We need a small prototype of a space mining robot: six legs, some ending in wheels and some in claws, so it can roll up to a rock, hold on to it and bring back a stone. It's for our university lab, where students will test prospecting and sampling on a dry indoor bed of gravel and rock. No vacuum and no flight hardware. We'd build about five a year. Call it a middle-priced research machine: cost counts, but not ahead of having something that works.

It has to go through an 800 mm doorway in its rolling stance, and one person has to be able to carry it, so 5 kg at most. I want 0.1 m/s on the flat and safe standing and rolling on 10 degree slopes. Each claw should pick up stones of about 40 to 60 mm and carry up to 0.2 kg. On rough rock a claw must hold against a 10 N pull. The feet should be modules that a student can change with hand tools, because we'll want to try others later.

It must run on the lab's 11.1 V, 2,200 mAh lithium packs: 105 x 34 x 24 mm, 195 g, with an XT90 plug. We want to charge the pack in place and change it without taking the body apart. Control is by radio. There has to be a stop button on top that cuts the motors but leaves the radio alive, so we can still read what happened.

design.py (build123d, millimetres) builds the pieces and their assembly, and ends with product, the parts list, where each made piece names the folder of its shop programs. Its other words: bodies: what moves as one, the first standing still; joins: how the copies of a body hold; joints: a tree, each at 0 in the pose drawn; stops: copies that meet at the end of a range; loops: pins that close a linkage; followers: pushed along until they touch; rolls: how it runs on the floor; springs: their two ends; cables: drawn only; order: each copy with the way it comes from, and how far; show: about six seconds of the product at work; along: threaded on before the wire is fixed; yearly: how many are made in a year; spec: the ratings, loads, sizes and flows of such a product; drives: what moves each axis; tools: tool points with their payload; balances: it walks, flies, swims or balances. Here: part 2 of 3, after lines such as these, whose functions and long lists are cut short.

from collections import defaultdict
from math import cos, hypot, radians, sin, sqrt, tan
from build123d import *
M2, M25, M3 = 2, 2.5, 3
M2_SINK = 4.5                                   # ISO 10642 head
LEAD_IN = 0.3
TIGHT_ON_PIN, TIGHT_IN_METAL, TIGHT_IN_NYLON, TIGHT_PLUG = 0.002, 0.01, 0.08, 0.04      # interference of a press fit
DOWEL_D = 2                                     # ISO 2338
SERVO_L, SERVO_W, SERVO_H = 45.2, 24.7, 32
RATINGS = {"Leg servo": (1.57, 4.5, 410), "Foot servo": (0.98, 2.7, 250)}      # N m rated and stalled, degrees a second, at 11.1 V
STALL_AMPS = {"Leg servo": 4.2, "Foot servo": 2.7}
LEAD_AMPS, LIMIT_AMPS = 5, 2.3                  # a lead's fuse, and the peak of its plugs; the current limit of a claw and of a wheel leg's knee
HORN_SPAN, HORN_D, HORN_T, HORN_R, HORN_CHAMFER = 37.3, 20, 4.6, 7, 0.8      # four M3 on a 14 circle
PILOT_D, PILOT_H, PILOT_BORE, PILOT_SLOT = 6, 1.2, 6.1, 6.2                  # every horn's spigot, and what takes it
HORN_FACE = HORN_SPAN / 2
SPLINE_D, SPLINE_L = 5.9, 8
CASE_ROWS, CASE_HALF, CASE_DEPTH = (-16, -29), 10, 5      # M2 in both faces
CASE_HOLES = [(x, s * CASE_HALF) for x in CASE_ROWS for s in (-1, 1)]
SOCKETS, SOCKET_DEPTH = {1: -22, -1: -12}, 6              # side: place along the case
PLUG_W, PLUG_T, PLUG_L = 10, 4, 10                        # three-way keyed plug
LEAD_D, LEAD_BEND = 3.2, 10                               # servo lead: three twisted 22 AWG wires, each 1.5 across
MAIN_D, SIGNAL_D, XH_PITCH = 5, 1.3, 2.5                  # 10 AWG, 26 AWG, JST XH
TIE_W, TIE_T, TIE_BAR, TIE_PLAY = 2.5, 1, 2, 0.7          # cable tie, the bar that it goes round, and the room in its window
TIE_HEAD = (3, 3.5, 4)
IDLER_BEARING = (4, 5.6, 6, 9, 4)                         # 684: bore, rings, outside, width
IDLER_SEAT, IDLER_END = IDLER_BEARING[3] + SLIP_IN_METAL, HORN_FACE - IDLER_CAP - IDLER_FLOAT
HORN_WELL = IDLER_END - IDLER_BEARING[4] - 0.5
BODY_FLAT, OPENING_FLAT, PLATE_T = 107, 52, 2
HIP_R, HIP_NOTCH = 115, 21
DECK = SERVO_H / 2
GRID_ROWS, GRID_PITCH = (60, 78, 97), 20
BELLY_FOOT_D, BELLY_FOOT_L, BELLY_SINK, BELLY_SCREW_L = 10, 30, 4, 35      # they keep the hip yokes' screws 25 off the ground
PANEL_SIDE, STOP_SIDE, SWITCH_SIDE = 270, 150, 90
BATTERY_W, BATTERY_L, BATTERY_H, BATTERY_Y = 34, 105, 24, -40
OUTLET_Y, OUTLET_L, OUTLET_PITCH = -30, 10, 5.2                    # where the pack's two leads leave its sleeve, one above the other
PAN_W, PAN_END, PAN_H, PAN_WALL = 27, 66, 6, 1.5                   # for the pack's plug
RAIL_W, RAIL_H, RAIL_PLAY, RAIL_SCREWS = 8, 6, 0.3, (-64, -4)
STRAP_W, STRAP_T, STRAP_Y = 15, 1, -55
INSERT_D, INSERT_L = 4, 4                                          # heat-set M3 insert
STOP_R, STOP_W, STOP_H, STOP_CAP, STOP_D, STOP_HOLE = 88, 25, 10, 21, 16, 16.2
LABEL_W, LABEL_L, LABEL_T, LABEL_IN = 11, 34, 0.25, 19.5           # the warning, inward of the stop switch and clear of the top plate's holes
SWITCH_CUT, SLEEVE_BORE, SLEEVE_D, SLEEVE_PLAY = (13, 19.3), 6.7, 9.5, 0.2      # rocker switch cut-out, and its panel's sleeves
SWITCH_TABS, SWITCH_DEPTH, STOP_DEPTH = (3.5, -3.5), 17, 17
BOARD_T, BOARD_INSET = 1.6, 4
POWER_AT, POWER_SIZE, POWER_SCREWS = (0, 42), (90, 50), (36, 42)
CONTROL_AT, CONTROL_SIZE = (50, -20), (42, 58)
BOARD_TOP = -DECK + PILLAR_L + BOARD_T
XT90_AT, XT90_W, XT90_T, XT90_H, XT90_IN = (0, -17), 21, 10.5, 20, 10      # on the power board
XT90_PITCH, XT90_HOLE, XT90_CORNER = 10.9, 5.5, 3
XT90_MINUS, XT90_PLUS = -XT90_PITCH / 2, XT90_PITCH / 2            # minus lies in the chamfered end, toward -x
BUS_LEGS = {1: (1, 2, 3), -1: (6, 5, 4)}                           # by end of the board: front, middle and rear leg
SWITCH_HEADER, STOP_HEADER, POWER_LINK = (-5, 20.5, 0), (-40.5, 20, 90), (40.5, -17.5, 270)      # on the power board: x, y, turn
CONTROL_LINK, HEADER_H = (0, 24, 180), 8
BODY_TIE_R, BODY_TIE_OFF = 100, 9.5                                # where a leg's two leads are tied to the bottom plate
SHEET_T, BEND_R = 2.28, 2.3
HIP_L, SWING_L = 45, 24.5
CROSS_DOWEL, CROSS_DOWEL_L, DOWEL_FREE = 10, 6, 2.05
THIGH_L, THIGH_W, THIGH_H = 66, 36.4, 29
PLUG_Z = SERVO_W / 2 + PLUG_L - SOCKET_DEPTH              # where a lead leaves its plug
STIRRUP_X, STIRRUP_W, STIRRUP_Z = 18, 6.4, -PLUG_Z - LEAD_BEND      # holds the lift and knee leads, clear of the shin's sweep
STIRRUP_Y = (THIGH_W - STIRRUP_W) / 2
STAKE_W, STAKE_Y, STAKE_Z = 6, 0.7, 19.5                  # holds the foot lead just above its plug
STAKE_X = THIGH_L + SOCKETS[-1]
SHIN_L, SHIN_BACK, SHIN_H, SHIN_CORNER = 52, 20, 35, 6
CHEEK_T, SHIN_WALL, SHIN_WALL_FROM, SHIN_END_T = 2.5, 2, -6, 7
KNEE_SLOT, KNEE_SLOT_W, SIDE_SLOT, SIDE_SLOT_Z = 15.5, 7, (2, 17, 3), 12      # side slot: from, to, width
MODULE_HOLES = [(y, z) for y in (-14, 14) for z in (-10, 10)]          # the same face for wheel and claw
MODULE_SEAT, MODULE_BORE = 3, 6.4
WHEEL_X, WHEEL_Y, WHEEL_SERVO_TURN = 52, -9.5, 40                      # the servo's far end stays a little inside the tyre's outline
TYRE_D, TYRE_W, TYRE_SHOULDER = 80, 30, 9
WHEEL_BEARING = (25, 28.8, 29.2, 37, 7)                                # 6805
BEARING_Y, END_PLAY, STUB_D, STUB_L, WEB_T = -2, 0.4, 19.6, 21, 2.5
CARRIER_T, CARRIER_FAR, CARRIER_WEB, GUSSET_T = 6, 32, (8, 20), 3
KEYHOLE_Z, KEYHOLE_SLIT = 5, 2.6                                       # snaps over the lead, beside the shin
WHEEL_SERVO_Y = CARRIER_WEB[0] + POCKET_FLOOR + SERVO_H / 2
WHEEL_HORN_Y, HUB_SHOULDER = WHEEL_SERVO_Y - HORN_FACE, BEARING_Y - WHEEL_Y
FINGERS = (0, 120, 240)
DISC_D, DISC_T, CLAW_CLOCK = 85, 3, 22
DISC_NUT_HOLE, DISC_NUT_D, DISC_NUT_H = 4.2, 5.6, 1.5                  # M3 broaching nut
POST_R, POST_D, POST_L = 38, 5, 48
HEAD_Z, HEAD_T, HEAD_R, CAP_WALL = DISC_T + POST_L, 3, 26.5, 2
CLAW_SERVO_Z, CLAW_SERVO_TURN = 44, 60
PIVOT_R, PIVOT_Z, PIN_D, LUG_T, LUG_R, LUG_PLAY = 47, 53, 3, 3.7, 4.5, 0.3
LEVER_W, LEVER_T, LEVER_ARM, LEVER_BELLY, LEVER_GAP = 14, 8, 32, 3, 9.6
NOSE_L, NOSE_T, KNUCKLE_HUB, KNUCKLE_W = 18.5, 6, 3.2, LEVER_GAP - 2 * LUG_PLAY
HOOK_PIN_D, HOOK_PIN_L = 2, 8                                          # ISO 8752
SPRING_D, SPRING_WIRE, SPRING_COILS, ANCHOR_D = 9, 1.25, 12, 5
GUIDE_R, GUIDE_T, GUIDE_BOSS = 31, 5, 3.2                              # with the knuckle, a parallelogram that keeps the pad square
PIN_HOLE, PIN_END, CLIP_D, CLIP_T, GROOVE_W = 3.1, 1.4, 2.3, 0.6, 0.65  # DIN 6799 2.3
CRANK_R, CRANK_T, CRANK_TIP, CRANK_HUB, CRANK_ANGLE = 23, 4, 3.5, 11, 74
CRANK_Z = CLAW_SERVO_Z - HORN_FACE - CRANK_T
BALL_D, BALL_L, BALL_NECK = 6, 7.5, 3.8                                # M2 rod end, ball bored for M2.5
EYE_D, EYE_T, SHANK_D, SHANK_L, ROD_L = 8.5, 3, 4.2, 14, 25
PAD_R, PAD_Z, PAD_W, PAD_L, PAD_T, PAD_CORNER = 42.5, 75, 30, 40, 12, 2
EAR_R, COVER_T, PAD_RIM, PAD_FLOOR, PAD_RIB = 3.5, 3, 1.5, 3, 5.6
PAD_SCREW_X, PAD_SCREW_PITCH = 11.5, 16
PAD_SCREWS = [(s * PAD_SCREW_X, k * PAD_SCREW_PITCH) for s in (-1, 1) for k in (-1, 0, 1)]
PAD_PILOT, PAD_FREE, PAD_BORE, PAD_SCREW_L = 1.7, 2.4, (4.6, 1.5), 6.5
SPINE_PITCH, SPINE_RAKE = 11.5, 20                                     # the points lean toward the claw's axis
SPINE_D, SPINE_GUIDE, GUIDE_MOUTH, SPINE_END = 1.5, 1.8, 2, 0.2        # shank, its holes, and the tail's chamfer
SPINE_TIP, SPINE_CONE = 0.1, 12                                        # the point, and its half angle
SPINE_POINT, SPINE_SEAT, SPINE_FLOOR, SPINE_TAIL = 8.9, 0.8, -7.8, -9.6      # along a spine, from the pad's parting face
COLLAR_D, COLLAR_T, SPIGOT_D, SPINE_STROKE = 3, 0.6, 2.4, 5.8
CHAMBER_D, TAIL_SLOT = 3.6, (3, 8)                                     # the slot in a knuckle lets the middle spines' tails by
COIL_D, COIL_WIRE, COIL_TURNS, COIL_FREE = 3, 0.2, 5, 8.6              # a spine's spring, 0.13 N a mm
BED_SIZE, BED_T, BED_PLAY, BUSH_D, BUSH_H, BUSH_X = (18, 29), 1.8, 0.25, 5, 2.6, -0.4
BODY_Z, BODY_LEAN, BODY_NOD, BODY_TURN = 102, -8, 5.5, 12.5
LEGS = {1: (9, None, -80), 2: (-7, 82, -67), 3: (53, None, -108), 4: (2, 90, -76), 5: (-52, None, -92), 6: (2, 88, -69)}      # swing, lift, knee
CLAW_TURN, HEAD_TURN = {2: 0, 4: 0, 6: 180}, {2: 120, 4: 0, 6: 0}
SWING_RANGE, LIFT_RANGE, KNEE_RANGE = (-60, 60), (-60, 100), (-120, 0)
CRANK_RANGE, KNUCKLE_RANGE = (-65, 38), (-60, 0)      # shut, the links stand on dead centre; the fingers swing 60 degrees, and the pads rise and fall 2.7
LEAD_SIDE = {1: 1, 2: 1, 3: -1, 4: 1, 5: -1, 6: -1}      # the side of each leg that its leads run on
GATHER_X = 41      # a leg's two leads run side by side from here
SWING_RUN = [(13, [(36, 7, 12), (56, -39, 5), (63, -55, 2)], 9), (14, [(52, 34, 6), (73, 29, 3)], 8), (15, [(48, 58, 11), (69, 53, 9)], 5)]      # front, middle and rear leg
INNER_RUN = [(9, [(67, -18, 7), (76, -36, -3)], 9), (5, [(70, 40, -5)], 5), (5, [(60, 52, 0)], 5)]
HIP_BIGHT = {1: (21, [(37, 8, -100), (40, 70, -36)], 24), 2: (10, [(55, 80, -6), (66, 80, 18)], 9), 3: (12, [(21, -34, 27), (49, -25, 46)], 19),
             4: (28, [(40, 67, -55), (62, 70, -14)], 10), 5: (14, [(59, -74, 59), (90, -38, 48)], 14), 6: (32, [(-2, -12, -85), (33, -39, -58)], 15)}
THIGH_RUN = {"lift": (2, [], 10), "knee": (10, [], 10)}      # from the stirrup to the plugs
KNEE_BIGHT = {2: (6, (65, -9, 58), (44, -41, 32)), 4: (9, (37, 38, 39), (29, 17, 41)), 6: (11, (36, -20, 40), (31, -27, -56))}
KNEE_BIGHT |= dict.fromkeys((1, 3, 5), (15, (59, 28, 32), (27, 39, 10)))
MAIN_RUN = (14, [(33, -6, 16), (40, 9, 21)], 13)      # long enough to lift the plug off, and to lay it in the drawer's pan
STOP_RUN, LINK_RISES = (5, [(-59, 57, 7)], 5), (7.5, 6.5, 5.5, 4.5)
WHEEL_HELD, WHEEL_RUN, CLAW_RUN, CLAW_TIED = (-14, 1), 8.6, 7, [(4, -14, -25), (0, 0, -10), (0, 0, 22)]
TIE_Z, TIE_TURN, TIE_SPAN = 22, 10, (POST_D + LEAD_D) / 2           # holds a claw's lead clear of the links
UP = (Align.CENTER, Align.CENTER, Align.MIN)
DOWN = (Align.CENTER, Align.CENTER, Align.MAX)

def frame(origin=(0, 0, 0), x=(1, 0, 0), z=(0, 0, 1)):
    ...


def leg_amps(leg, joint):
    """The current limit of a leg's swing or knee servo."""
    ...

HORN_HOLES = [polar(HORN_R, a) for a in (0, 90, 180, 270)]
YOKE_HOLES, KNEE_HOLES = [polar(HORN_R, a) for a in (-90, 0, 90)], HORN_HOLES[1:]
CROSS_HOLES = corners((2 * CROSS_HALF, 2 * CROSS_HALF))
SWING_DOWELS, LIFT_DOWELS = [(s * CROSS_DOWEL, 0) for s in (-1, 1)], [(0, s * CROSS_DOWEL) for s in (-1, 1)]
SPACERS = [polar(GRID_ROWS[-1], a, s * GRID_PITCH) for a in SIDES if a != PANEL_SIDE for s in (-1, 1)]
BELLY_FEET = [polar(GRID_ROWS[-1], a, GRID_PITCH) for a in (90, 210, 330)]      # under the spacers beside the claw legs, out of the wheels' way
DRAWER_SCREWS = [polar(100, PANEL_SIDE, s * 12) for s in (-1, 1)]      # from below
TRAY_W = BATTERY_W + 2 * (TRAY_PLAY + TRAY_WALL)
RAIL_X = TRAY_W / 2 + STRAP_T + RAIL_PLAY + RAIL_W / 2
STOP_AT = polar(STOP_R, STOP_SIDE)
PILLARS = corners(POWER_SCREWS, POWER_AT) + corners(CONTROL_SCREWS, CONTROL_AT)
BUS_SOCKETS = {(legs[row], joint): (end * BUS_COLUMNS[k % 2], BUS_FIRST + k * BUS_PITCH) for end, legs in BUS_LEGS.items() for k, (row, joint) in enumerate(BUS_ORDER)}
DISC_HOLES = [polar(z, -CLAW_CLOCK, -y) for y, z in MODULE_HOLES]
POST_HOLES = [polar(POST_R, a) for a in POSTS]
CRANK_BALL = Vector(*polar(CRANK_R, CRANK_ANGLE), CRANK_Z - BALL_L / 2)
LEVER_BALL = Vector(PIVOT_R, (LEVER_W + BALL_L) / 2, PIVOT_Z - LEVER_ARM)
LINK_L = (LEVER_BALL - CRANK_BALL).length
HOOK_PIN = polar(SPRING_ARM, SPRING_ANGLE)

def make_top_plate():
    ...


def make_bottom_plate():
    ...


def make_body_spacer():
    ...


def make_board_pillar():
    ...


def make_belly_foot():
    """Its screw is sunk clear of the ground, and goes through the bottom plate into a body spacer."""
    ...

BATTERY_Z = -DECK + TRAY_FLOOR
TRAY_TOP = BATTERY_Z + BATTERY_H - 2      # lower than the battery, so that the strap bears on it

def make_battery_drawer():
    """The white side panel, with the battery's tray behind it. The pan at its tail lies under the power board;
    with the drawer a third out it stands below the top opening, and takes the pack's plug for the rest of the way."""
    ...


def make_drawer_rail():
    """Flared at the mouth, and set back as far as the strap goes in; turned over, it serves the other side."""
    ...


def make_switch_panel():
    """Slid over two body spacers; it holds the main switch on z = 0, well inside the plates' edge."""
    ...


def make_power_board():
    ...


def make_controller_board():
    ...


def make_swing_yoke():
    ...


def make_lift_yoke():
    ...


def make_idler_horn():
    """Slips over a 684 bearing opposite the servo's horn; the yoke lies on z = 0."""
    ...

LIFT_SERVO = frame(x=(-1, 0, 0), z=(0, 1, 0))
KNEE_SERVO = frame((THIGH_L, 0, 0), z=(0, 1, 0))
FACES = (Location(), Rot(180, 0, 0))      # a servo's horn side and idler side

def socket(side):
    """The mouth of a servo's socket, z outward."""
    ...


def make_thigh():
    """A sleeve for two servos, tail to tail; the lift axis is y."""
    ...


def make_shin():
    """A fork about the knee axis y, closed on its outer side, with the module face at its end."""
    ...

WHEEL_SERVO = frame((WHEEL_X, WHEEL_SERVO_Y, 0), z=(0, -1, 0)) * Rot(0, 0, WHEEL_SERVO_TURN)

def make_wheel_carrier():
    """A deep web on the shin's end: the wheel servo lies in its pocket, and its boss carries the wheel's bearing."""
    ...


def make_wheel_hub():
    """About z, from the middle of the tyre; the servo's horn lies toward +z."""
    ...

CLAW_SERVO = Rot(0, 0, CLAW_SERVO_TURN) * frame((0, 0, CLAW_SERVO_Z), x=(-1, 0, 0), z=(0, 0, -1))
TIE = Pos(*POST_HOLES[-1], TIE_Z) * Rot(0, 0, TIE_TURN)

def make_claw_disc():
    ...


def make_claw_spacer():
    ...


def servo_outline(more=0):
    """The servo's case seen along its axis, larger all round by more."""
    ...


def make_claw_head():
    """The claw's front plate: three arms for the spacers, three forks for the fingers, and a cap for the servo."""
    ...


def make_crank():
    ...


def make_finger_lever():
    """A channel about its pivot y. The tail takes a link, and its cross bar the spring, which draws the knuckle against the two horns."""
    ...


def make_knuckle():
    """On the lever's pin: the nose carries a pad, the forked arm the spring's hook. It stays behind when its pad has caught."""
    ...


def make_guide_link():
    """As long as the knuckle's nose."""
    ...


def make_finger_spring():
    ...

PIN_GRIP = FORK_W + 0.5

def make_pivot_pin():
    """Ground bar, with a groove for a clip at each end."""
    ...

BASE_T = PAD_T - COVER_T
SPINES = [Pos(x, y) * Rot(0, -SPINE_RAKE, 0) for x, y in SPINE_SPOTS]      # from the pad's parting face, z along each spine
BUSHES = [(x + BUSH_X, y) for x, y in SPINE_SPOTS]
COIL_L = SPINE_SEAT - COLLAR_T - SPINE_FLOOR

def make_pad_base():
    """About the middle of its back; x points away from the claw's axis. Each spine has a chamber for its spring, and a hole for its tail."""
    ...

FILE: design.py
def make_spine_bed():
    """It lies on the pad's parting face, z = 0. Its six bushes take the spines' drag, and stop their collars."""
    with BuildPart() as bed:
        with BuildSketch():
            RectangleRounded(*BED_SIZE, BUSH_D / 2)
        extrude(amount=BED_T)
        with Locations(BUSHES):
            Cylinder(BUSH_D / 2, BUSH_H, align=UP)
        with Locations([spine * Pos(0, 0, SPINE_SEAT) * Rot(180, 0, 0) for spine in SPINES]):
            Cylinder(CHAMBER_D / 2, COVER_T, align=UP, mode=Mode.SUBTRACT)
            CounterSinkHole(SPINE_GUIDE / 2, GUIDE_MOUTH / 2, depth=COVER_T, counter_sink_angle=90)
    return bed.part


def make_pad_cover():
    with BuildPart() as cover:
        with BuildSketch():
            RectangleRounded(PAD_W, PAD_L, PAD_CORNER)
            with Locations(BUSHES):
                Circle(BUSH_D / 2 + BED_PLAY, mode=Mode.SUBTRACT)
        extrude(amount=COVER_T)
        with BuildSketch():
            RectangleRounded(*(side + 2 * BED_PLAY for side in BED_SIZE), BUSH_D / 2)
        extrude(amount=BED_T, mode=Mode.SUBTRACT)
        with Locations([(x, y, COVER_T) for x, y in PAD_SCREWS]):
            CounterBoreHole(PAD_FREE / 2, PAD_BORE[0] / 2, PAD_BORE[1])
        with BuildSketch(Plane.XY.offset(COVER_T)):  # the middle screws' seats run into the bushes' holes
            with GridLocations(PAD_SCREW_X + SPINE_PITCH / 2, 1, 2, 1):
                Rectangle(PAD_SCREW_X - SPINE_PITCH / 2, PAD_BORE[0] - 1)
        extrude(amount=-PAD_BORE[1], mode=Mode.SUBTRACT)
    return cover.part


SPINE_TAPER = SPINE_POINT - (SPINE_D - SPINE_TIP) / 2 / tan(radians(SPINE_CONE))      # where the point begins
SPINE_OUTLINE = [(SPINE_D / 2 - SPINE_END, SPINE_TAIL), (SPINE_D / 2, SPINE_TAIL + SPINE_END), (SPINE_D / 2, SPINE_FLOOR + SPINE_STROKE), (SPIGOT_D / 2, SPINE_FLOOR + SPINE_STROKE),
                 (SPIGOT_D / 2, SPINE_SEAT - COLLAR_T), (COLLAR_D / 2, SPINE_SEAT - COLLAR_T), (COLLAR_D / 2, SPINE_SEAT), (SPINE_D / 2, SPINE_SEAT),
                 (SPINE_D / 2, SPINE_TAPER), (SPINE_TIP / 2, SPINE_POINT)]


def make_spine():
    """A hardened needle that slides on its own spring. It stands 5.4 proud of the pad and sinks flush at 0.8 N, before the spigot
    stops it; under drag it locks in its two guides, and the spring carries none of the pull."""
    with BuildPart() as needle:
        with BuildSketch(Plane.XZ):
            Polygon((0, SPINE_TAIL), *SPINE_OUTLINE, (0, SPINE_POINT), align=None)
        revolve(axis=Axis.Z)
    return needle.part


def make_spine_spring():
    return ring(COIL_D - 2 * COIL_WIRE, COIL_D, COIL_L)


# ---------------------------------------------------------------- bought parts
def make_servo_case():
    with BuildPart() as case:
        extrude(servo_outline(), SERVO_H / 2, both=True)
        with Locations([f * Pos(0, 0, HORN_WELL) for f in FACES]):
            Cylinder(HORN_D / 2 + 0.3, HORN_T, align=UP, mode=Mode.SUBTRACT)
        with Locations((0, 0, HORN_WELL)):
            Cylinder(SPLINE_D / 2 + 0.05, SPLINE_L, align=DOWN, mode=Mode.SUBTRACT)
        with Locations([f * Pos(x, y, SERVO_H / 2) for f in FACES for x, y in CASE_HOLES]):
            Cylinder(M2 / 2, CASE_DEPTH, align=DOWN, mode=Mode.SUBTRACT)
        with Locations([socket(side) for side in SOCKETS]):
            add(plug_body(SOCKET_DEPTH), mode=Mode.SUBTRACT)
    return case.part


def make_jointed_servo_case():
    """The same case with the rear pin that carries an idler."""
    bore, ring, _, _, width = IDLER_BEARING
    plain = make_servo_case()
    with BuildPart() as case:
        add(plain)
        with Locations((0, 0, -HORN_WELL)):
            Cylinder((bore + TIGHT_ON_PIN) / 2, IDLER_END - HORN_WELL, align=DOWN)
            Cylinder(ring / 2 - 0.2, IDLER_END - width - HORN_WELL, align=DOWN)
    return case.part


def make_servo_output():
    """The 25-tooth spline with its horn."""
    with BuildPart() as output:
        with Locations((0, 0, HORN_FACE)):
            Cylinder(HORN_D / 2, HORN_T, align=DOWN)
            chamfer(output.edges().group_by(Axis.Z)[-1], HORN_CHAMFER)
            Cylinder(PILOT_D / 2, PILOT_H, align=UP)
            chamfer(output.edges().group_by(Axis.Z)[-1], LEAD_IN)
            Cylinder(SPLINE_D / 2, HORN_FACE - HORN_WELL + SPLINE_L - 0.05, align=DOWN)
            with Locations(HORN_HOLES):
                Cylinder(M3 / 2, HORN_T, align=DOWN, mode=Mode.SUBTRACT)
        with BuildSketch(Plane.XY.offset(HORN_FACE + PILOT_H)):  # socket of the centre screw
            RegularPolygon(1, 6, major_radius=False)
        extrude(amount=-1.5, mode=Mode.SUBTRACT)
    return output.part


def plug_body(length, more=0):
    """Three ways, keyed by one cut corner; it reaches down from z = 0."""
    with BuildSketch(mode=Mode.PRIVATE) as section:
        Rectangle(PLUG_W + more, PLUG_T + more)
        chamfer(section.vertices().sort_by_distance((PLUG_W, PLUG_T, 0))[0], 1)
    return Solid.extrude(section.sketch.face(), (0, 0, -length))


def make_lead_plug():
    return plug_body(PLUG_L, TIGHT_PLUG)


def ring(inner, outer, width):
    with BuildPart() as part:
        Cylinder(outer / 2, width, align=UP)
        Cylinder(inner / 2, width, align=UP, mode=Mode.SUBTRACT)
    return part.part


def bearing_rings(sizes):
    bore, inner, outer, outside, width = sizes
    return ring(bore, inner, width), ring(outer, outside, width)


def make_rod_end():
    """The housing about its ball, eye along z, shank along x."""
    with BuildPart() as end:
        Cylinder(EYE_D / 2, EYE_T)
        with Locations(frame((BALL_D / 2 + 0.5, 0, 0), x=(0, 1, 0), z=(1, 0, 0))):
            Cylinder(EYE_T / 2 - 0.1, SHANK_L / 2, align=UP)
        with Locations(frame((SHANK_L, 0, 0), x=(0, 1, 0), z=(1, 0, 0))):
            Cylinder(SHANK_D / 2, SHANK_L / 2 + 1, align=DOWN)
            Cylinder(M2 / 2, SHANK_L / 2, align=DOWN, mode=Mode.SUBTRACT)
        Sphere(BALL_D / 2 + 0.02, mode=Mode.SUBTRACT)
    return end.part


def make_rod_end_ball():
    with BuildPart() as ball:
        Sphere(BALL_D / 2)
        Cylinder(BALL_NECK / 2, BALL_L)
        Cylinder(M25 / 2 + 0.05, BALL_L, mode=Mode.SUBTRACT)
    return ball.part


def make_link_rod():
    with BuildPart() as rod:
        Cylinder(M2 / 2, ROD_L, align=DOWN)
    return rod.part


def screw(d, length, head, key):
    """head: (radius, height) points of its outline, from the shank outward and up."""
    with BuildPart() as part:
        with BuildSketch(Plane.XZ):
            top = head[-1][1]
            Polygon((0, -length), (0.4 * d, -length), (d / 2, 0.1 * d - length), *head, (0, top), align=None)
        revolve(axis=Axis.Z)
        with BuildSketch(Plane.XY.offset(top)):
            RegularPolygon(key / 2, 6, major_radius=False)
        extrude(amount=-0.35 * d, mode=Mode.SUBTRACT)
    return part.part


def button_screw(d, length):  # ISO 7380
    r, h = 0.94 * d, 0.55 * d
    return screw(d, length, [(d / 2, 0), (r, 0), (r, 0.2 * h), (0.8 * r, 0.62 * h), (0.5 * r, h)], 0.62 * d)


def cap_screw(d, length):  # ISO 4762
    r = {M25: 2.25, M3: 2.75}[d]
    return screw(d, length, [(d / 2, 0), (r, 0), (r, d)], 0.8 * d)


def make_case_screw():  # ISO 10642 M2x6
    return screw(M2, 6, [(M2 / 2, (M2 - M2_SINK) / 2), (M2_SINK / 2, 0)], 1.3)


def make_pad_screw():  # thread-forming
    return screw(2.2, PAD_SCREW_L, [(1.1, 0), (2.1, 0), (2.1, 1), (1.4, 1.8)], 1.3)


def nut(d, flats, height):
    with BuildPart() as part:
        with BuildSketch():
            RegularPolygon(flats / 2, 6, major_radius=False)
            Circle(d / 2, mode=Mode.SUBTRACT)
        extrude(amount=height)
    return part.part


def lock_nut(d, flats, metal, height):  # ISO 10511
    plain = nut(d, flats, metal)
    with BuildPart() as part:
        add(plain)
        Cylinder(0.47 * flats, height, align=UP)
        Cylinder(d / 2, height, align=UP, mode=Mode.SUBTRACT)
    return part.part


def make_disc_nut():
    """A broaching nut: its knurled shank is pressed into the laminate, below z = 0."""
    with BuildPart() as part:
        Cylinder(DISC_NUT_D / 2, DISC_NUT_H, align=UP)
        Cylinder((DISC_NUT_HOLE + TIGHT_IN_NYLON) / 2, DISC_NUT_H, align=DOWN)
        Cylinder(M3 / 2, 2 * DISC_NUT_H, mode=Mode.SUBTRACT)
    return part.part


def make_yoke_dowel():  # ISO 2338
    with BuildPart() as pin:
        Cylinder(DOWEL_D / 2, CROSS_DOWEL_L, align=UP)
        chamfer(pin.edges().filter_by(GeomType.CIRCLE), 0.2)
    return pin.part


def make_hook_pin():  # ISO 8752
    with BuildPart() as pin:
        Cylinder((HOOK_PIN_D + TIGHT_IN_NYLON) / 2, HOOK_PIN_L, align=UP)
        chamfer(pin.edges().filter_by(GeomType.CIRCLE), 0.15)
        Cylinder(0.3 * HOOK_PIN_D, HOOK_PIN_L, align=UP, mode=Mode.SUBTRACT)
        Box(HOOK_PIN_D, 0.2, HOOK_PIN_L, align=(Align.MIN, Align.CENTER, Align.MIN), mode=Mode.SUBTRACT)
    return pin.part


def make_cable_tie():
    """Round a claw spacer, on z, and the lead beside it, toward +x."""
    with BuildPart() as tie:
        for more, mode in ((TIE_T, Mode.ADD), (0, Mode.SUBTRACT)):
            with BuildSketch():
                Circle(POST_D / 2 + more)
                with Locations((TIE_SPAN, 0)):
                    Circle(LEAD_D / 2 + more)
                big, small = POST_D / 2 + more, LEAD_D / 2 + more
                Polygon((0, -big), (TIE_SPAN, -small), (TIE_SPAN, small), (0, big), align=None)
            extrude(amount=TIE_W / 2, both=True, mode=mode)
        with Locations((TIE_SPAN + LEAD_D / 2 + TIE_T / 2, 0)):
            Box(*TIE_HEAD, align=(Align.MIN, Align.CENTER, Align.CENTER))
    return tie.part


def flat_tie(leads):
    """Round leads that lie along z, side by side, and the bar under them, toward -y."""
    with BuildPart() as tie:
        for more, mode in ((TIE_T, Mode.ADD), (0, Mode.SUBTRACT)):
            with BuildSketch() as loop:
                with Locations((0, -TIE_BAR / 2)):
                    Rectangle(leads * LEAD_D + 2 * more, LEAD_D + TIE_BAR + 2 * more)
                fillet(loop.vertices().group_by(Axis.Y)[-1], LEAD_D / 2 - 0.1 + more)
            extrude(amount=TIE_W / 2, both=True, mode=mode)
        with Locations(((leads * LEAD_D + TIE_T) / 2, TIE_T / 2)):
            Box(*TIE_HEAD, align=(Align.MIN, Align.CENTER, Align.CENTER))
    return tie.part


def make_pin_clip():  # DIN 6799 2.3
    with BuildPart() as clip:
        with BuildSketch():
            Circle(3)
            Circle(CLIP_D / 2, mode=Mode.SUBTRACT)
            Rectangle(3, 1.9, align=(Align.MIN, Align.CENTER), mode=Mode.SUBTRACT)
        extrude(amount=CLIP_T)
    return clip.part


def make_insert():
    with BuildPart() as insert:
        Cylinder(INSERT_D / 2, INSERT_L, align=DOWN)
        Cylinder(M3 / 2, INSERT_L, align=DOWN, mode=Mode.SUBTRACT)
    return insert.part


def make_battery():
    with BuildPart() as pack:
        Box(BATTERY_W, BATTERY_L, BATTERY_H, align=UP)
        fillet(pack.edges().filter_by(Axis.Y), 2)
        with Locations((BATTERY_W / 2 - 2, OUTLET_Y - BATTERY_Y, BATTERY_H)):  # the leads' outlet
            Box(OUTLET_PITCH + 2.5, OUTLET_L, 2 * OUTLET_PITCH, align=(Align.MIN, Align.MAX, Align.MAX))
    return pack.part


def make_battery_strap():
    low, high = -DECK + STRAP_T + 0.4, BATTERY_Z + BATTERY_H
    with BuildPart() as strap:
        with BuildSketch(Plane.XZ):
            side = [(TRAY_W / 2, low), (TRAY_W / 2, TRAY_TOP), (BATTERY_W / 2 - 1, high)]
            outline = side + [(-x, z) for x, z in side[::-1]]
            Polygon(*outline, align=None)
            offset(amount=STRAP_T)
            Polygon(*outline, align=None, mode=Mode.SUBTRACT)
        extrude(amount=STRAP_W / 2, both=True)
    return strap.part


def xt90_outline(less=0):
    with BuildSketch() as outline:
        Rectangle(XT90_W - 2 * less, XT90_T - 2 * less)
        chamfer(outline.vertices().group_by(Axis.X)[0], XT90_CORNER - less)
    return outline.sketch


def make_battery_socket():
    with BuildPart() as shell:
        extrude(xt90_outline(), XT90_H)
        with BuildSketch(Plane.XY.offset(XT90_H)):
            add(xt90_outline(1))
        extrude(amount=-XT90_IN, mode=Mode.SUBTRACT)
        with Locations((XT90_MINUS, 0), (XT90_PLUS, 0)):
            Cylinder(XT90_HOLE / 2 - 0.15, 2 * BOARD_T, align=DOWN)
    return shell.part


def make_battery_plug():
    with BuildPart() as plug:
        extrude(xt90_outline(), XT90_T)
        extrude(xt90_outline(1 - TIGHT_PLUG / 2), -XT90_IN)
    return plug.part


def make_main_switch():
    """A snap-in rocker; the panel's face is z = 0."""
    width, length = SWITCH_CUT[0] - 0.3, SWITCH_CUT[1] - 0.3
    with BuildPart() as switch:
        with BuildSketch():
            Rectangle(width, length)
        extrude(amount=-11)
        Box(15, 21, 2, align=UP)
        with BuildSketch(Plane.YZ):
            Polygon((-8, 2), (8, 2), (8, 5), (0, 3.2), (-8, 2.6), align=None)
            Polygon((-length / 2, -8), (length / 2, -8), (length / 2 + 0.6, -PLATE_T), (-length / 2 - 0.6, -PLATE_T), align=None)
        extrude(amount=4, both=True)
        with Locations((0, 0, -PLATE_T)):  # the catches are thin leaves
            with GridLocations(1, length - 2.4, 1, 2):
                Box(width, 1.2, 6, align=DOWN, mode=Mode.SUBTRACT)
        with Locations([(0, y, -11) for y in SWITCH_TABS]):
            Box(4.8, 0.8, SWITCH_DEPTH - 11, align=DOWN)
    return switch.part


def make_stop_switch():
    """A square latching push switch for a 16 mm hole."""
    with BuildPart() as switch:
        with BuildSketch():
            RectangleRounded(STOP_W, STOP_W, 1.5)
        extrude(amount=STOP_H)
        with Locations((0, 0, STOP_H)):
            Box(STOP_CAP + 0.2, STOP_CAP + 0.2, 3, align=DOWN, mode=Mode.SUBTRACT)
        Cylinder(STOP_D / 2, 12, align=DOWN)
        with Locations((0, -1, -12), (0, 1, -12)):
            Box(2.8, 0.5, STOP_DEPTH - 12, align=DOWN)
    return switch.part


def make_stop_cap():
    with BuildPart() as cap:
        Box(STOP_CAP, STOP_CAP, 4.5, align=UP)
        chamfer(cap.edges().group_by(Axis.Z)[-1], 0.5)
    return cap.part


def make_warning_label():
    with BuildPart() as label:
        with BuildSketch():
            RectangleRounded(LABEL_W, LABEL_L, 1)
        extrude(amount=LABEL_T)
    return label.part


# ---------------------------------------------------------------- placing
BODY = Pos(0, 0, BODY_Z) * Rot(0, BODY_LEAN, 0) * Rot(BODY_NOD, 0, 0) * Rot(0, 0, BODY_TURN)
X, Y, Z = Vector(1, 0, 0), Vector(0, 1, 0), Vector(0, 0, 1)
FLIP, POWER = Rot(180, 0, 0), BODY * Pos(*POWER_AT, BOARD_TOP)
SWITCH = BODY * Rot(0, 0, SWITCH_SIDE) * frame((GRID_ROWS[-1], 0, -SLEEVE_PLAY / 2), x=Z, z=X)
OPEN, SHUT = -CRANK_RANGE[1], -CRANK_RANGE[0]
places, bodies = defaultdict(list), defaultdict(list, body=[])
joins, joints, stops, loops, springs, followers, drives, tools, cables, wheels = ([] for _ in range(10))


def point(place, *xyz):
    return [round(v, 4) for v in (place * Pos(*xyz)).position]


def way(place, direction):
    return [round(v, 6) for v in (place * Pos(direction)).position - place.position]


def put(steps, piece, body, where, seen_from=None, direction=Z, travel=30):
    """Places copies of a piece on a body, and adds the step that brings them in; gives their names."""
    where = where if isinstance(where, list) else [where]
    names = [f"{piece}-{len(places[piece]) + k + 1}" for k in range(len(where))]
    places[piece] += where
    bodies[body] += names
    if steps is not None:
        steps.append({"put": names[:], "from": way(where[0] if seen_from is None else seen_from, direction), "travel": travel})
    return names


def put_also(steps, piece, body, where):
    """A copy that goes in with the step before."""
    names = put(None, piece, body, where)
    steps[-1]["put"] += names
    return names


def put_group(steps, name, inner, place, direction, travel):
    steps += [{"group": name, "steps": inner}, {"put": [f"@{name}"], "from": way(place, direction), "travel": travel}]


def leg_frames(leg, lift):
    """The swing servo, the hip, the thigh and the shin of a leg."""
    swing, _, knee = LEGS[leg]
    root = BODY * Rot(0, 0, 60 * (leg - 2)) * Pos(HIP_R, 0, 0)
    hip = root * Rot(0, 0, swing)
    thigh = hip * Pos(HIP_L, 0, 0) * Rot(0, -lift, 0)
    return root, hip, thigh, thigh * Pos(THIGH_L, 0, 0) * Rot(0, -knee, 0)


def wheel_frame(shin):
    return shin * frame((SHIN_L + WHEEL_X, WHEEL_Y, 0), z=(0, 1, 0))


def standing_lift(leg):
    """The lift at which a leg's tyre touches the floor."""
    low, high = 0, 60
    for _ in range(30):
        wheel = wheel_frame(leg_frames(leg, lift := (low + high) / 2)[3])
        lean = abs(way(wheel, Z)[2])
        drop = (TYRE_D / 2 - TYRE_SHOULDER) * sqrt(1 - lean**2) + (TYRE_W / 2 - TYRE_SHOULDER) * lean + TYRE_SHOULDER
        low, high = (low, lift) if wheel.position.Z > drop else (lift, high)
    return lift


def servo(steps, kind, name, on, moves, case, output, direction, axis, limits=None, riding=False, amps=None):
    """A servo with its driven joint; it comes in along direction, as its case sees it. riding: the case is on the link that moves. amps: its current limit."""
    holds, turns = (moves, on) if riding else (on, moves)
    by = put(steps, f"{kind} case", holds, case, direction=direction, travel=55) + put_also(steps, f"{kind} output", turns, output)
    joints.append({"name": name, "type": "hinge", "on": on, "moves": moves, "at": point(case, 0, 0, 0), "axis": way(case, axis), **({"range": limits} if limits else {})})
    rated, peak, speed = RATINGS[kind]
    drives.append({"joint": name, "by": by, "rated": rated, "peak": round(peak * amps / STALL_AMPS[kind], 2) if amps else peak, "speed": speed, "brake": False})
    if kind != "Foot servo":  # the bearing is pressed home by its inner ring; then the idler is slipped over it
        seat = Pos(0, 0, -IDLER_END)
        inner = put(steps, "Idler bearing inner", holds, case * seat, direction=-Z, travel=10)
        put_also(steps, "Idler bearing outer", turns, output * seat)
        put(steps, "Idler horn", turns, output * Pos(0, 0, -HORN_FACE), direction=-Z, travel=10)
        joins.append([*inner, by[0], "press"])
    return by[0]


def plug(steps, body, case, name, side, travel=7):
    """The plug at a lead's end, in a servo's socket; gives its port: its body and its mouth, z heading out."""
    mouth = case * socket(side) * Pos(0, 0, PLUG_L - SOCKET_DEPTH)
    joins.append([*put(steps, "Lead plug", body, mouth, travel=travel), name, "press"])  # held by its contacts and its friction latch
    return body, mouth


def tie(steps, piece, body, where, held_by):
    """A cable tie, closed in place; gives its ports toward z and away from it."""
    copy = put(None, piece, body, where)
    steps.append({"put": copy, "in_place": "wound"})
    joins.append([*copy, held_by, "tie"])
    return [(body, where * face * Pos(0, 0, TIE_W / 2)) for face in FACES]


def run(start, way_round, end):
    """Marks (body, point, heading) from port to port. way_round: the straight length at the start, the corners (body, place, xyz), and the straight length at the end."""
    first, bends, last = way_round
    path = [(*start, (0, 0, 0)), (*start, (0, 0, first)), *bends, (*end, (0, 0, last)), (*end, (0, 0, 0))]
    spots = [Vector(point(place, *xyz)) for _, place, xyz in path]
    runs = [b - a for a, b in zip(spots, spots[1:])]
    turns = [0, *(tan(radians(a.get_angle(b)) / 2) + 0.001 for a, b in zip(runs, runs[1:])), 0]
    shares = [a / (a + b) for a, b in zip(turns, turns[1:])]
    backs = [0, *(min(runs[k].length * (1 - shares[k]), runs[k + 1].length * shares[k + 1]) for k in range(len(runs) - 1)), 0]  # each corner is as round as its runs allow
    marks = [(start[0], spots[0], runs[0].normalized())]
    for k in range(1, len(runs)):
        body, a, b = path[k][0], runs[k - 1].normalized(), runs[k].normalized()
        marks += [(body, spots[k] - a * backs[k], a), (body, spots[k] + (b - a) * backs[k] / (2 + (a + b).length), (a + b).normalized()), (body, spots[k] + b * backs[k], b)]
    return marks + [(end[0], spots[-1], runs[-1].normalized())]


def seen_from(body, place, way_round):
    """A way round whose corners are given in a place on a body."""
    first, bends, last = way_round
    return first, [(body, place, xyz) for xyz in bends], last


def beside(marks, start, end):
    """The marks of a lead that runs beside these: its offset turns evenly from start to end."""
    carried, lengths = [start], [0]
    for (_, a, before), (_, b, heading) in zip(marks, marks[1:]):
        carried.append(carried[-1] - (before + heading) * (carried[-1].dot(heading) / (1 + before.dot(heading))))
        lengths.append(lengths[-1] + (b - a).length)
    twist = carried[-1].get_signed_angle(end, marks[-1][2])
    return [(body, spot + offset.rotate(Axis((0, 0, 0), heading), twist * s / lengths[-1]), heading) for (body, spot, heading), offset, s in zip(marks, carried, lengths)]


def lead(marks, d=LEAD_D, finish="black rubber"):
    marks = marks[:1] + [mark for mark, after in zip(marks[1:], marks[2:]) if min((after[1] - mark[1]).length, (marks[0][1] - mark[1]).length) > 0.4] + marks[-1:]
    cables.append({"d": d, "finish": finish, "through": [[body, [round(v, 3) for v in spot], [round(v, 4) for v in heading]] for body, spot, heading in marks]})

def horn_screws(steps, body, output, holes, thickness, piece="Short screw"):
    for face in FACES:
        put(steps, piece, body, [output * Pos(x, y) * face * Pos(0, 0, HORN_FACE + thickness) for x, y in holes], travel=8)


def case_screws(steps, body, cases, holes, face, height):
    put(steps, "Case screw", body, [case * face * Pos(x, y, height) for case in cases for x, y in holes], travel=8)


def wheel_module(steps, leg, shin):
    """Built whole, and then screwed to the shin."""
    on, moves, end, axle, inner = f"shin {leg}", f"wheel {leg}", shin * Pos(SHIN_L, 0, 0), wheel_frame(shin), []
    carrier = put(inner, "Wheel carrier", on, end)
    inserts = put(inner, "Insert", on, [end * frame((0, y, z), x=Y, z=-X) for y, z in MODULE_HOLES], travel=8)
    case, output = end * WHEEL_SERVO, end * WHEEL_SERVO * Rot(0, 0, -WHEEL_SERVO_TURN)
    name = servo(inner, "Foot servo", f"wheel {leg}", on, moves, case, output, -Z, -Z)
    case_screws(inner, on, [case], CASE_HOLES, FACES[0], WHEEL_SERVO_Y - CARRIER_WEB[0])
    seat, wheel = axle * Pos(0, 0, HUB_SHOULDER), []
    hub = put(wheel, "Wheel hub", moves, axle)
    outer = put(wheel, "Wheel bearing outer", moves, seat)  # pressed to the hub's shoulder; its inner ring slips onto the boss
    put_also(wheel, "Wheel bearing inner", on, seat)
    tyre = put(wheel, "Tyre", moves, axle, travel=40)
    put_group(inner, f"tyred hub {leg}", wheel, axle, -Z, 40)
    put(inner, "Hub screw", moves, [output * Pos(x, y, HORN_FACE + STUB_L) for x, y in HORN_HOLES])
    mouth = plug(inner, on, case, name, 1)
    put_group(steps, f"wheel module {leg}", inner, shin, X, 20)
    joins.extend([[*outer, *hub, "press"], [*tyre, *hub, "glue"], *([insert, *carrier, "press"] for insert in inserts)])
    wheels.append([f"wheel {leg}", *tyre])
    return mouth, end


def pinned(steps, body, finger, r, z):
    """A pivot pin with its two clips; gives its place."""
    pivot = finger * frame((r, 0, z), z=Y)
    put(steps, "Pivot pin", body, pivot, direction=-Z, travel=28)
    put(steps, "Pin clip", body, [pivot * Rot(0, 0, 180) * face * Pos(0, 0, PIN_GRIP / 2) for face in FACES], direction=-X, travel=6)
    return {"at": point(pivot, 0, 0, 0), "axis": way(pivot, -Z)}


def pad(steps, body, finger):
    """A pad with its six spines, each on a slide of its own."""
    base, inner = finger * Pos(PAD_R, 0, PAD_Z), []
    face = base * Pos(0, 0, BASE_T)
    spines, coil = [face * spine for spine in SPINES], Pos(0, 0, SPINE_FLOOR)
    tray = put(inner, "Pad base", body, base)
    coils = put(inner, "Spine spring", body, [spine * coil for spine in spines], travel=12)
    needles = put(inner, "Spine", body, spines, travel=14)
    bed = put(inner, "Spine bed", body, face, spines[0], travel=12)
    inner.append({"put": put(None, "Pad cover", body, face), "path": [way(base, Z * BED_T), way(spines[0], Z * 12)]})
    put(inner, "Pad screw", body, [base * Pos(x, y, PAD_T - PAD_BORE[1]) for x, y in PAD_SCREWS], travel=12)
    put_group(steps, body, inner, base, Z, 20)
    for k, (spine, needle, spring) in enumerate(zip(spines, needles, coils), 1):
        slide = f"spine{body.removeprefix('pad')}.{k}"
        bodies[body].remove(needle)
        bodies[slide].append(needle)
        joints.append({"name": slide, "type": "slide", "on": body, "moves": slide, "at": point(spine, 0, 0, 0), "axis": way(spine, -Z), "range": [0, SPINE_STROKE]})
        stops.extend({"joint": slide, "at": at, "between": [needle, *piece]} for at, piece in ((0, bed), (SPINE_STROKE, tray)))
        springs.append({"copy": spring, "from": [body, point(spine * coil, 0, 0, 0)], "to": [slide, point(spine * coil, 0, 0, COIL_L)]})


def claw_finger(steps, leg, k, claw):
    """The crank rocks the lever; the lever draws the knuckle after it by the spring; knuckle and guide carry the pad."""
    head, crank = f"shin {leg}", f"crank {leg}"
    link, lever, knuckle, guide, foot = (f"{name} {leg}.{k + 1}" for name in ("link", "finger", "knuckle", "guide", "pad"))
    finger, inner = claw * Rot(0, 0, FINGERS[k]), []
    pivot = finger * Pos(PIVOT_R, 0, PIVOT_Z)
    anchor, hook = Vector(0, 0, -LEVER_ARM), Vector(HOOK_PIN[0], 0, HOOK_PIN[1])
    pull = (hook - anchor).normalized()
    ends = anchor - pull * (ANCHOR_D + SPRING_WIRE) / 2, hook + pull * (HOOK_PIN_D + SPRING_WIRE) / 2
    nose = put(inner, "Knuckle", knuckle, pivot)
    joins.append([*put(inner, "Hook pin", knuckle, pivot * frame(hook - Y * HOOK_PIN_L / 2, z=Y), direction=-Z, travel=10), *nose, "press"])
    channel = put(steps, "Finger lever", lever, pivot, direction=X)
    put_group(steps, knuckle, inner, finger, Z, 45)
    main = pinned(steps, head, finger, PIVOT_R, PIVOT_Z)
    # With the pivot pinned, the slack spring is hooked on the knuckle's pin and drawn over the lever's cross bar, from the open tail
    spring = put(steps, "Finger spring", lever, pivot * frame(ends[0], x=pull.cross(Y), z=pull), direction=-Z, travel=35)
    put(steps, "Guide link", guide, finger * Pos(GUIDE_R, 0, PIVOT_Z), travel=12)
    root = pinned(steps, head, finger, GUIDE_R, PIVOT_Z)
    pad(steps, foot, finger)
    heel, toe = (pinned(steps, foot, finger, r, PIVOT_Z + NOSE_L) for r in (GUIDE_R, PIVOT_R))

    along, inner = (LEVER_BALL - CRANK_BALL).normalized(), []
    rod = finger * frame(CRANK_BALL + along * (LINK_L + ROD_L) / 2, x=along.cross(Z), z=along)
    put(inner, "Link rod", link, rod)
    for centre, shank, eye, carrier in ((CRANK_BALL, along, -Z, crank), (LEVER_BALL, -along, Y, lever)):
        put(inner, "Nut M2", link, finger * frame(centre + shank * SHANK_L, x=shank.cross(Z), z=shank), direction=-Z, travel=10)
        put(inner, "Rod end", link, finger * frame(centre, x=shank, z=eye - shank * eye.dot(shank)), direction=-X, travel=10)
        put_also(inner, "Rod end ball", carrier, finger * frame(centre, z=eye))
    put_group(steps, link, inner, finger, -Z, 30)
    put(steps, "Crank ball screw", crank, finger * frame(CRANK_BALL - Z * BALL_L / 2, z=-Z), travel=14)
    put(steps, "Lever ball screw", lever, finger * frame(LEVER_BALL + Y * BALL_L / 2, z=Y), travel=26)
    put(steps, "Lock nut M2.5", lever, finger * frame((PIVOT_R, -LEVER_W / 2, LEVER_BALL.Z), z=-Y), travel=5)

    joints.extend([{"name": lever, "type": "hinge", "on": head, "moves": lever, **main},
                   {"name": link, "type": "ball", "on": crank, "moves": link, "at": point(finger, *CRANK_BALL), "axis": way(finger, Z)},
                   {"name": knuckle, "type": "hinge", "on": lever, "moves": knuckle, **main, "range": list(KNUCKLE_RANGE)},
                   {"name": foot, "type": "hinge", "on": knuckle, "moves": foot, **toe},
                   {"name": guide, "type": "hinge", "on": head, "moves": guide, **root}])
    loops.extend([{"between": [link, lever], "type": "ball", "at": point(finger, *LEVER_BALL), "axis": way(finger, Y)}, {"between": [guide, foot], **heel}])
    followers.append({"joint": knuckle, "between": [*nose, *channel], "toward": 1})
    springs.append({"copy": spring[0], "from": [lever, point(pivot, *ends[0])], "to": [knuckle, point(pivot, *ends[1])]})


def claw_module(steps, leg, shin):
    on, moves, inner = f"shin {leg}", f"crank {leg}", []
    claw = shin * Pos(SHIN_L, 0, 0) * Rot(CLAW_CLOCK + CLAW_TURN[leg], 0, 0) * frame(x=Z, z=X)
    plate, claw = claw, claw * Rot(0, 0, HEAD_TURN[leg])
    put(inner, "Claw head", on, claw)
    case, crank = claw * CLAW_SERVO, claw * Rot(0, 0, CRANK_ANGLE)
    output = crank * Pos(0, 0, CLAW_SERVO_Z) * FLIP
    drive = []
    end = plug(drive, on, case, servo(drive, "Foot servo", f"claw {leg}", on, moves, case, output, Z, Z, [OPEN, SHUT], amps=LIMIT_AMPS), -1)
    put_group(inner, f"claw servo {leg}", drive, case, Z, 40)
    case_screws(inner, on, [case], CASE_HOLES, FACES[1], SERVO_H / 2 + CAP_WALL)
    put(inner, "Crank", moves, crank * Pos(0, 0, CRANK_Z), direction=-Z)
    put(inner, "Long screw", moves, [output * Pos(x, y, HORN_FACE + CRANK_T) for x, y in HORN_HOLES], travel=10)
    for k in range(len(FINGERS)):
        claw_finger(inner, leg, k, claw)
    posts = put(inner, "Claw spacer", on, [claw * Pos(x, y, DISC_T) for x, y in POST_HOLES], direction=-Z)
    put(inner, "Long screw", on, [claw * Pos(x, y, HEAD_Z + HEAD_T) for x, y in POST_HOLES], travel=10)
    back = []
    disc = put(back, "Claw disc", on, plate)
    joins.extend([nut, *disc, "press"] for nut in put(back, "Disc nut", on, [plate * Pos(x, y, DISC_T) for x, y in DISC_HOLES], travel=5))
    put_group(inner, f"claw disc {leg}", back, claw, -Z, 20)
    put(inner, "Long screw", on, [claw * Pos(x, y) * FLIP for x, y in POST_HOLES], travel=10)
    put_group(steps, f"claw module {leg}", inner, claw, Z, 20)
    tie(steps, "Cable tie", on, claw * TIE, posts[-1])
    tools.append({"on": f"Claw head-{len(places['Claw head'])}", "at": point(claw, 0, 0, PAD_Z + PAD_T), "payload_kg": 0.2})
    return end, claw


def build_leg(order, leg, lift):
    """A leg from its swing yoke to its foot, built aside and slid onto the swing servo's horns."""
    root, hip, thigh, shin = leg_frames(leg, lift)
    on_hip, on_thigh, on_shin = f"hip {leg}", f"thigh {leg}", f"shin {leg}"
    lift_yoke, knee = hip * Pos(HIP_L, 0, 0) * LIFT_SERVO, shin * frame(z=Y)
    cases, steps = (thigh * LIFT_SERVO, thigh * KNEE_SERVO), []
    sleeve, = put(steps, "Thigh", on_thigh, thigh)
    names = (servo(steps, "Leg servo", f"lift {leg}", on_hip, on_thigh, cases[0], lift_yoke, X, -Z, [v - lift for v in LIFT_RANGE], riding=True),
             servo(steps, "Leg servo", f"knee {leg}", on_thigh, on_shin, cases[1], knee, X, -Z, [v - LEGS[leg][2] for v in KNEE_RANGE], amps=leg_amps(leg, "knee")))
    for face in FACES:
        case_screws(steps, on_thigh, cases, CASE_HOLES[2:], face, THIGH_W / 2)
    side, ends = LEAD_SIDE[leg], {joint: plug(steps, on_thigh, cases[k], names[k], 2 * k - 1, 25) for k, joint in enumerate(("lift", "knee"))}
    ends["stirrup"] = tie(steps, "Pair tie", on_thigh, thigh * frame((STIRRUP_X, side * STIRRUP_Y, STIRRUP_Z), z=Y), sleeve)[::side]

    cross = []
    yoke_back = put(cross, "Swing yoke", on_hip, hip)
    pins = put(cross, "Yoke dowel", on_hip, [hip * frame((SWING_L - CROSS_DOWEL_L / 2, y, z), x=Y, z=X) for y, z in SWING_DOWELS], travel=8)
    joins.extend([pin, *yoke_back, "press"] for pin in pins)
    put(cross, "Lift yoke", on_hip, lift_yoke, hip, X)
    put(cross, "Cross screw", on_hip, [hip * frame((SWING_L + SHEET_T, y, z), x=Y, z=X) for y, z in CROSS_HOLES], travel=8)
    put(cross, "Lock nut M2.5", on_hip, [hip * frame((SWING_L - SHEET_T, y, z), x=Y, z=-X) for y, z in CROSS_HOLES], travel=5)
    put_group(steps, f"hip cross {leg}", cross, hip, -X, 35)
    horn_screws(steps, on_hip, lift_yoke, YOKE_HOLES, SHEET_T)

    foot = []
    put(foot, "Shin", on_shin, shin)
    ends["foot"], ends["module"] = (claw_module if leg in CLAW_TURN else wheel_module)(foot, leg, shin)
    put(foot, "Long screw", on_shin, [shin * frame((SHIN_L - MODULE_SEAT, y, z), x=Y, z=-X) for y, z in MODULE_HOLES], travel=12)
    steps += [{"group": f"foot {leg}", "steps": foot}, {"put": [f"@foot {leg}"], "path": [way(shin, -X * KNEE_SLOT), way(shin, Z * SHIN_H)]}]
    horn_screws(steps, on_shin, knee, KNEE_HOLES, CHEEK_T, "Knee screw")
    ends["chain"] = plug(steps, on_thigh, cases[1], names[1], -1, 25)  # the module's own lead goes into the knee servo's second socket
    ends["stake"] = tie(steps, "Lead tie", on_thigh, thigh * Pos(STAKE_X, STAKE_Y, STAKE_Z) * Rot(0, 0, 180), sleeve)

    put_group(order, f"leg {leg}", steps, hip, X, 35)
    horn_screws(order, on_hip, hip, YOKE_HOLES, SHEET_T)
    anchor = root * Pos(-HIP_R, 0) * Rot(0, 0, 30 * side) * frame((BODY_TIE_R, -side * BODY_TIE_OFF, LEAD_D / 2 - DECK), x=Y * side, z=X * side)
    ends["plate"] = tie(order, "Pair tie", "body", anchor, "Bottom plate-1")[::side]  # the two leads go in at the open side, and are plugged through the top opening
    return ends


def build_body(order):
    """Everything between the plates; gives the port of each swing servo's plug."""
    top, under = BODY * Pos(0, 0, DECK + PLATE_T), BODY * Pos(0, 0, -DECK - PLATE_T)
    put(order, "Bottom plate", "body", under)
    put(order, "Body spacer", "body", [BODY * Pos(x, y, -DECK) for x, y in SPACERS])
    put(order, "Board pillar", "body", [BODY * Pos(x, y, -DECK) for x, y in PILLARS])
    put(order, "Short screw", "body", [under * Pos(x, y) * FLIP for x, y in SPACERS + PILLARS if (x, y) not in BELLY_FEET], travel=8)
    feet = [under * Pos(x, y) * FLIP for x, y in BELLY_FEET]
    put(order, "Belly foot", "body", feet, travel=10)
    put(order, "Belly screw", "body", [foot * Pos(0, 0, BELLY_FOOT_L - BELLY_SINK) for foot in feet], travel=40)
    for side, face in ((1, Location()), (-1, Rot(0, 180, 0))):
        inner, spots = [], [under * Pos(side * RAIL_X, y) * FLIP for y in RAIL_SCREWS]
        rail = put(inner, "Drawer rail", "body", BODY * Pos(0, 0, RAIL_H / 2 - DECK) * face)
        joins.extend([insert, *rail, "press"] for insert in put(inner, "Insert", "body", [spot * Pos(0, 0, -PLATE_T) for spot in spots], travel=8))
        put_group(order, f"rail {side}", inner, BODY, Z, 10)
        put(order, "Short screw", "body", spots, travel=8)
    roots, ends = [leg_frames(leg, 0)[0] for leg in LEGS], {}
    for leg, root in zip(LEGS, roots):  # each swing servo lies with its rear socket toward its lead
        side, hip = LEAD_SIDE[leg], leg_frames(leg, 0)[1]
        turn = FACES[side < 0]
        name = servo(order, "Leg servo", f"swing {leg}", "body", f"hip {leg}", root * turn, hip * turn, Z * side, Z * side,
                     [v - LEGS[leg][0] for v in SWING_RANGE], amps=leg_amps(leg, "swing"))
        ends[leg] = plug(order, "body", root * turn, name, 1)
        order[-1] = {"put": order[-1]["put"], "path": [way(root, Y * side * (SOCKET_DEPTH + 0.5)), way(root, Z * SERVO_H)]}
    case_screws(order, "body", roots, CASE_HOLES, FACES[1], DECK + PLATE_T)
    inner = []
    panel = put(inner, "Switch panel", "body", SWITCH)
    joins.append([*put(inner, "Main switch", "body", SWITCH, travel=20), *panel, "snap"])
    put_group(order, "switch", inner, BODY, Z, 35)

    power, inner = BODY * Pos(*POWER_AT, BOARD_TOP - BOARD_T), []
    name = put(inner, "Power board", "body", power)
    inlet = put(inner, "Battery socket", "body", power * Pos(*XT90_AT, BOARD_T))
    joins.append([*inlet, *name, "solder"])
    put_group(order, "power board", inner, BODY, Z, 40)
    put(order, "Controller board", "body", BODY * Pos(*CONTROL_AT, BOARD_TOP - BOARD_T), travel=40)
    put(order, "Short screw", "body", [BODY * Pos(x, y, BOARD_TOP) for x, y in PILLARS], travel=8)

    stop, inner = top * Pos(*STOP_AT) * Rot(0, 0, STOP_SIDE), []
    put(inner, "Top plate", "body", BODY * Pos(0, 0, DECK))
    put(inner, "Stop switch", "body", stop)
    put_also(inner, "Stop cap", "body", stop * Pos(0, 0, STOP_H - 3))
    put(inner, "Stop nut", "body", stop * Pos(0, 0, -PLATE_T) * FLIP, travel=20)
    joins.append([*put(inner, "Warning label", "body", stop * Pos(-LABEL_IN, 0), travel=10), "Top plate-1", "glue"])
    put_group(order, "lid", inner, BODY, Z, 40)
    put(order, "Short screw", "body", [top * Pos(x, y) for x, y in SPACERS], travel=8)
    case_screws(order, "body", roots, CASE_HOLES, FACES[0], DECK + PLATE_T)

    inner = []
    drawer = put(inner, "Battery drawer", "body", BODY)
    inserts = put(inner, "Insert", "body", [BODY * Pos(x, y, -DECK) * FLIP for x, y in DRAWER_SCREWS], travel=8)
    joins.extend([insert, *drawer, "press"] for insert in inserts)  # melted in, and held by their knurl
    battery = put(inner, "Battery", "body", BODY * Pos(0, BATTERY_Y, BATTERY_Z))
    strap = put(None, "Battery strap", "body", BODY * Pos(0, STRAP_Y, 0))
    inner.append({"put": strap, "in_place": "wound"})
    joins.extend([[*strap, *battery, "tie"], [*strap, *drawer, "tie"]])  # it closes by hook and loop
    put_group(order, "drawer", inner, BODY, -Y, BODY_FLAT + PAN_END + 5)
    put(order, "Short screw", "body", [under * Pos(x, y) * FLIP for x, y in DRAWER_SCREWS], travel=8)
    joins.append([*put(order, "Battery plug", "body", power * Pos(*XT90_AT, BOARD_T + XT90_H), travel=15), *inlet, "press"])  # its sprung contacts grip, not its shell
    return ends


order = []
hip_ends = build_body(order)
LIFTS = {leg: standing_lift(leg) if lift is None else lift for leg, (_, lift, _) in LEGS.items()}
leg_ends = {leg: build_leg(order, leg, LIFTS[leg]) for leg in LEGS}


def wire_leg(leg, end, row):
    """Three leads from the board, to the swing, lift and knee servos, and one from the knee servo to the foot. Each loop that moves is tied at both ends."""
    _, hip, thigh, shin = leg_frames(leg, LIFTS[leg])
    on_hip, on_thigh, on_shin, ends = f"hip {leg}", f"thigh {leg}", f"shin {leg}", leg_ends[leg]
    outlets = {joint: POWER * Pos(*BUS_SOCKETS[leg, joint], HEADER_H) for joint in ("swing", "lift", "knee")}
    inside = lambda first, bends, last: seen_from("body", BODY, (first, [(end * x, y, z) for x, y, z in bends], last))
    lead(run(("body", outlets["swing"]), inside(*SWING_RUN[row]), hip_ends[leg]))

    lanes = {joint: BUS_SOCKETS[leg, joint][1] for joint in ("lift", "knee")}
    gather = POWER * frame((end * GATHER_X, sum(lanes.values()) / 2, HEADER_H + LEAD_BEND), x=Y if lanes["knee"] > lanes["lift"] else -Y, z=X * end)
    inner = run(("body", gather), inside(*INNER_RUN[row]), ends["plate"][1])
    bight = run(ends["plate"][0], seen_from(on_hip, hip, HIP_BIGHT[leg]), ends["stirrup"][0])
    for joint, off in (("lift", -LEAD_D / 2), ("knee", LEAD_D / 2)):
        a, b, c = (Vector(way(place, X * off)) for place in (gather, ends["plate"][0][1], ends["stirrup"][0][1]))
        lead(run(("body", outlets[joint]), (LEAD_BEND, [], 1), ("body", gather * Pos(off, 0) * FLIP)) + beside(inner, a, b) + beside(bight, b, c)
             + run((on_thigh, ends["stirrup"][1][1] * Pos(off, 0)), THIGH_RUN[joint], ends[joint]))

    if leg in CLAW_TURN:
        into, last = [(on_shin, ends["module"] * TIE, (TIE_SPAN + x, y, z)) for x, y, z in CLAW_TIED], CLAW_RUN
    else:
        into, last = [(on_shin, ends["module"], (x, WHEEL_SERVO_Y, KEYHOLE_Z)) for x in WHEEL_HELD], WHEEL_RUN
    first, over, past = KNEE_BIGHT[leg]
    start = (on_thigh, Vector(point(thigh, STAKE_X, STAKE_Y, PLUG_Z)), Vector(way(thigh, Z)))
    lead([start] + run(ends["stake"][0], (first, [(on_thigh, thigh, over), (on_shin, shin, past), *into], last), ends["foot"]))


def header_pins(board, header, count):
    """The ports of a JST XH plug, from pin 1 on."""
    x, y, turn = header
    return [("body", board * Pos(x, y, HEADER_H) * Rot(0, 0, turn) * Pos((k - (count - 1) / 2) * XH_PITCH, 0)) for k in range(count)]


def wire_body():
    """Battery, main switch, stop switch and the link between the boards."""
    inlet = POWER * Pos(*XT90_AT, XT90_H + XT90_T / 2) * frame((XT90_W / 2, 0, 0), x=Z, z=X)
    outlet = BODY * frame(((BATTERY_W + OUTLET_PITCH) / 2, OUTLET_Y, BATTERY_Z + BATTERY_H - OUTLET_PITCH), x=Z, z=Y)
    mains = run(("body", outlet), seen_from("body", BODY, MAIN_RUN), ("body", inlet))
    for off, finish in ((OUTLET_PITCH / 2, "#8a4a22 rubber"), (-OUTLET_PITCH / 2, "black rubber")):  # plus, minus
        lead(beside(mains, *[Vector(way(BODY, Z * off))] * 2), MAIN_D, finish)
    for pin, y in zip(header_pins(POWER, SWITCH_HEADER, 2), SWITCH_TABS[::-1]):
        lead(run(("body", SWITCH * Pos(0, y, -SWITCH_DEPTH) * FLIP), (5, [("body", BODY, (y, 71, 10))], 6), pin), SIGNAL_D, "#8a2a22 rubber")
    lugs = BODY * Pos(*STOP_AT, DECK + PLATE_T - STOP_DEPTH + 3) * Rot(0, 0, STOP_SIDE) * frame((-1.4, 0, 0), x=Y, z=-X)
    (_, header), = header_pins(POWER, STOP_HEADER, 1)
    pair = run(("body", lugs), seen_from("body", BODY, STOP_RUN), ("body", header))
    for off in (XH_PITCH / 2, -XH_PITCH / 2):
        lead(beside(pair, Vector(way(lugs, X * off)), Vector(way(header, -X * off))), SIGNAL_D)
    link = zip(header_pins(POWER, POWER_LINK, 4), header_pins(BODY * Pos(*CONTROL_AT, BOARD_TOP), CONTROL_LINK, 4))
    for (a, b), rise, finish in zip(link, LINK_RISES, ("#8a2a22 rubber", "black rubber", "#b08a40 rubber", "#8a6a40 rubber")):  # pin to pin: supply, ground, data, sense
        lead(run(a, (rise, [], rise), b), SIGNAL_D, finish)


wire_body()
for end, legs in BUS_LEGS.items():
    for row, leg in enumerate(legs):
        wire_leg(leg, end, row)

if __name__ == "__main__":
    def copies(name, part):
        return [part.moved(place) for place in places[name]]

    idler_rings, wheel_rings, servo_output = bearing_rings(IDLER_BEARING), bearing_rings(WHEEL_BEARING), make_servo_output()
    assembly = Compound(children=[
        *copies("Top plate", make_top_plate()),  # Top plate
        *copies("Bottom plate", make_bottom_plate()),  # Bottom plate
        *copies("Body spacer", make_body_spacer()),  # Body spacer
        *copies("Board pillar", make_board_pillar()),  # Board pillar
        *copies("Belly foot", make_belly_foot()),  # Belly foot
        *copies("Power board", make_power_board()),  # Power board
        *copies("Controller board", make_controller_board()),  # Controller board
        *copies("Battery drawer", make_battery_drawer()),  # Battery drawer
        *copies("Drawer rail", make_drawer_rail()),  # Drawer rail
        *copies("Switch panel", make_switch_panel()),  # Switch panel
        *copies("Swing yoke", make_swing_yoke()),  # Swing yoke
        *copies("Lift yoke", make_lift_yoke()),  # Lift yoke
        *copies("Idler horn", make_idler_horn()),  # Idler horn
        *copies("Thigh", make_thigh()),  # Thigh
        *copies("Shin", make_shin()),  # Shin
        *copies("Wheel carrier", make_wheel_carrier()),  # Wheel carrier
        *copies("Wheel hub", make_wheel_hub()),  # Wheel hub
        *copies("Claw disc", make_claw_disc()),  # Claw disc
        *copies("Claw spacer", make_claw_spacer()),  # Claw spacer
        *copies("Claw head", make_claw_head()),  # Claw head
        *copies("Crank", make_crank()),  # Crank
        *copies("Finger lever", make_finger_lever()),  # Finger lever
        *copies("Knuckle", make_knuckle()),  # Knuckle
        *copies("Guide link", make_guide_link()),  # Guide link
        *copies("Finger spring", make_finger_spring()),  # Finger spring
        *copies("Pivot pin", make_pivot_pin()),  # Pivot pin
        *copies("Pad base", make_pad_base()),  # Pad base
        *copies("Spine bed", make_spine_bed()),  # Spine bed
        *copies("Pad cover", make_pad_cover()),  # Pad cover
        *copies("Spine", make_spine()),  # Spine
        *copies("Spine spring", make_spine_spring()),  # Spine spring
        *copies("Leg servo case", make_jointed_servo_case()),  # Leg servo case
        *copies("Leg servo output", servo_output),  # Leg servo output
        *copies("Foot servo case", make_servo_case()),  # Foot servo case
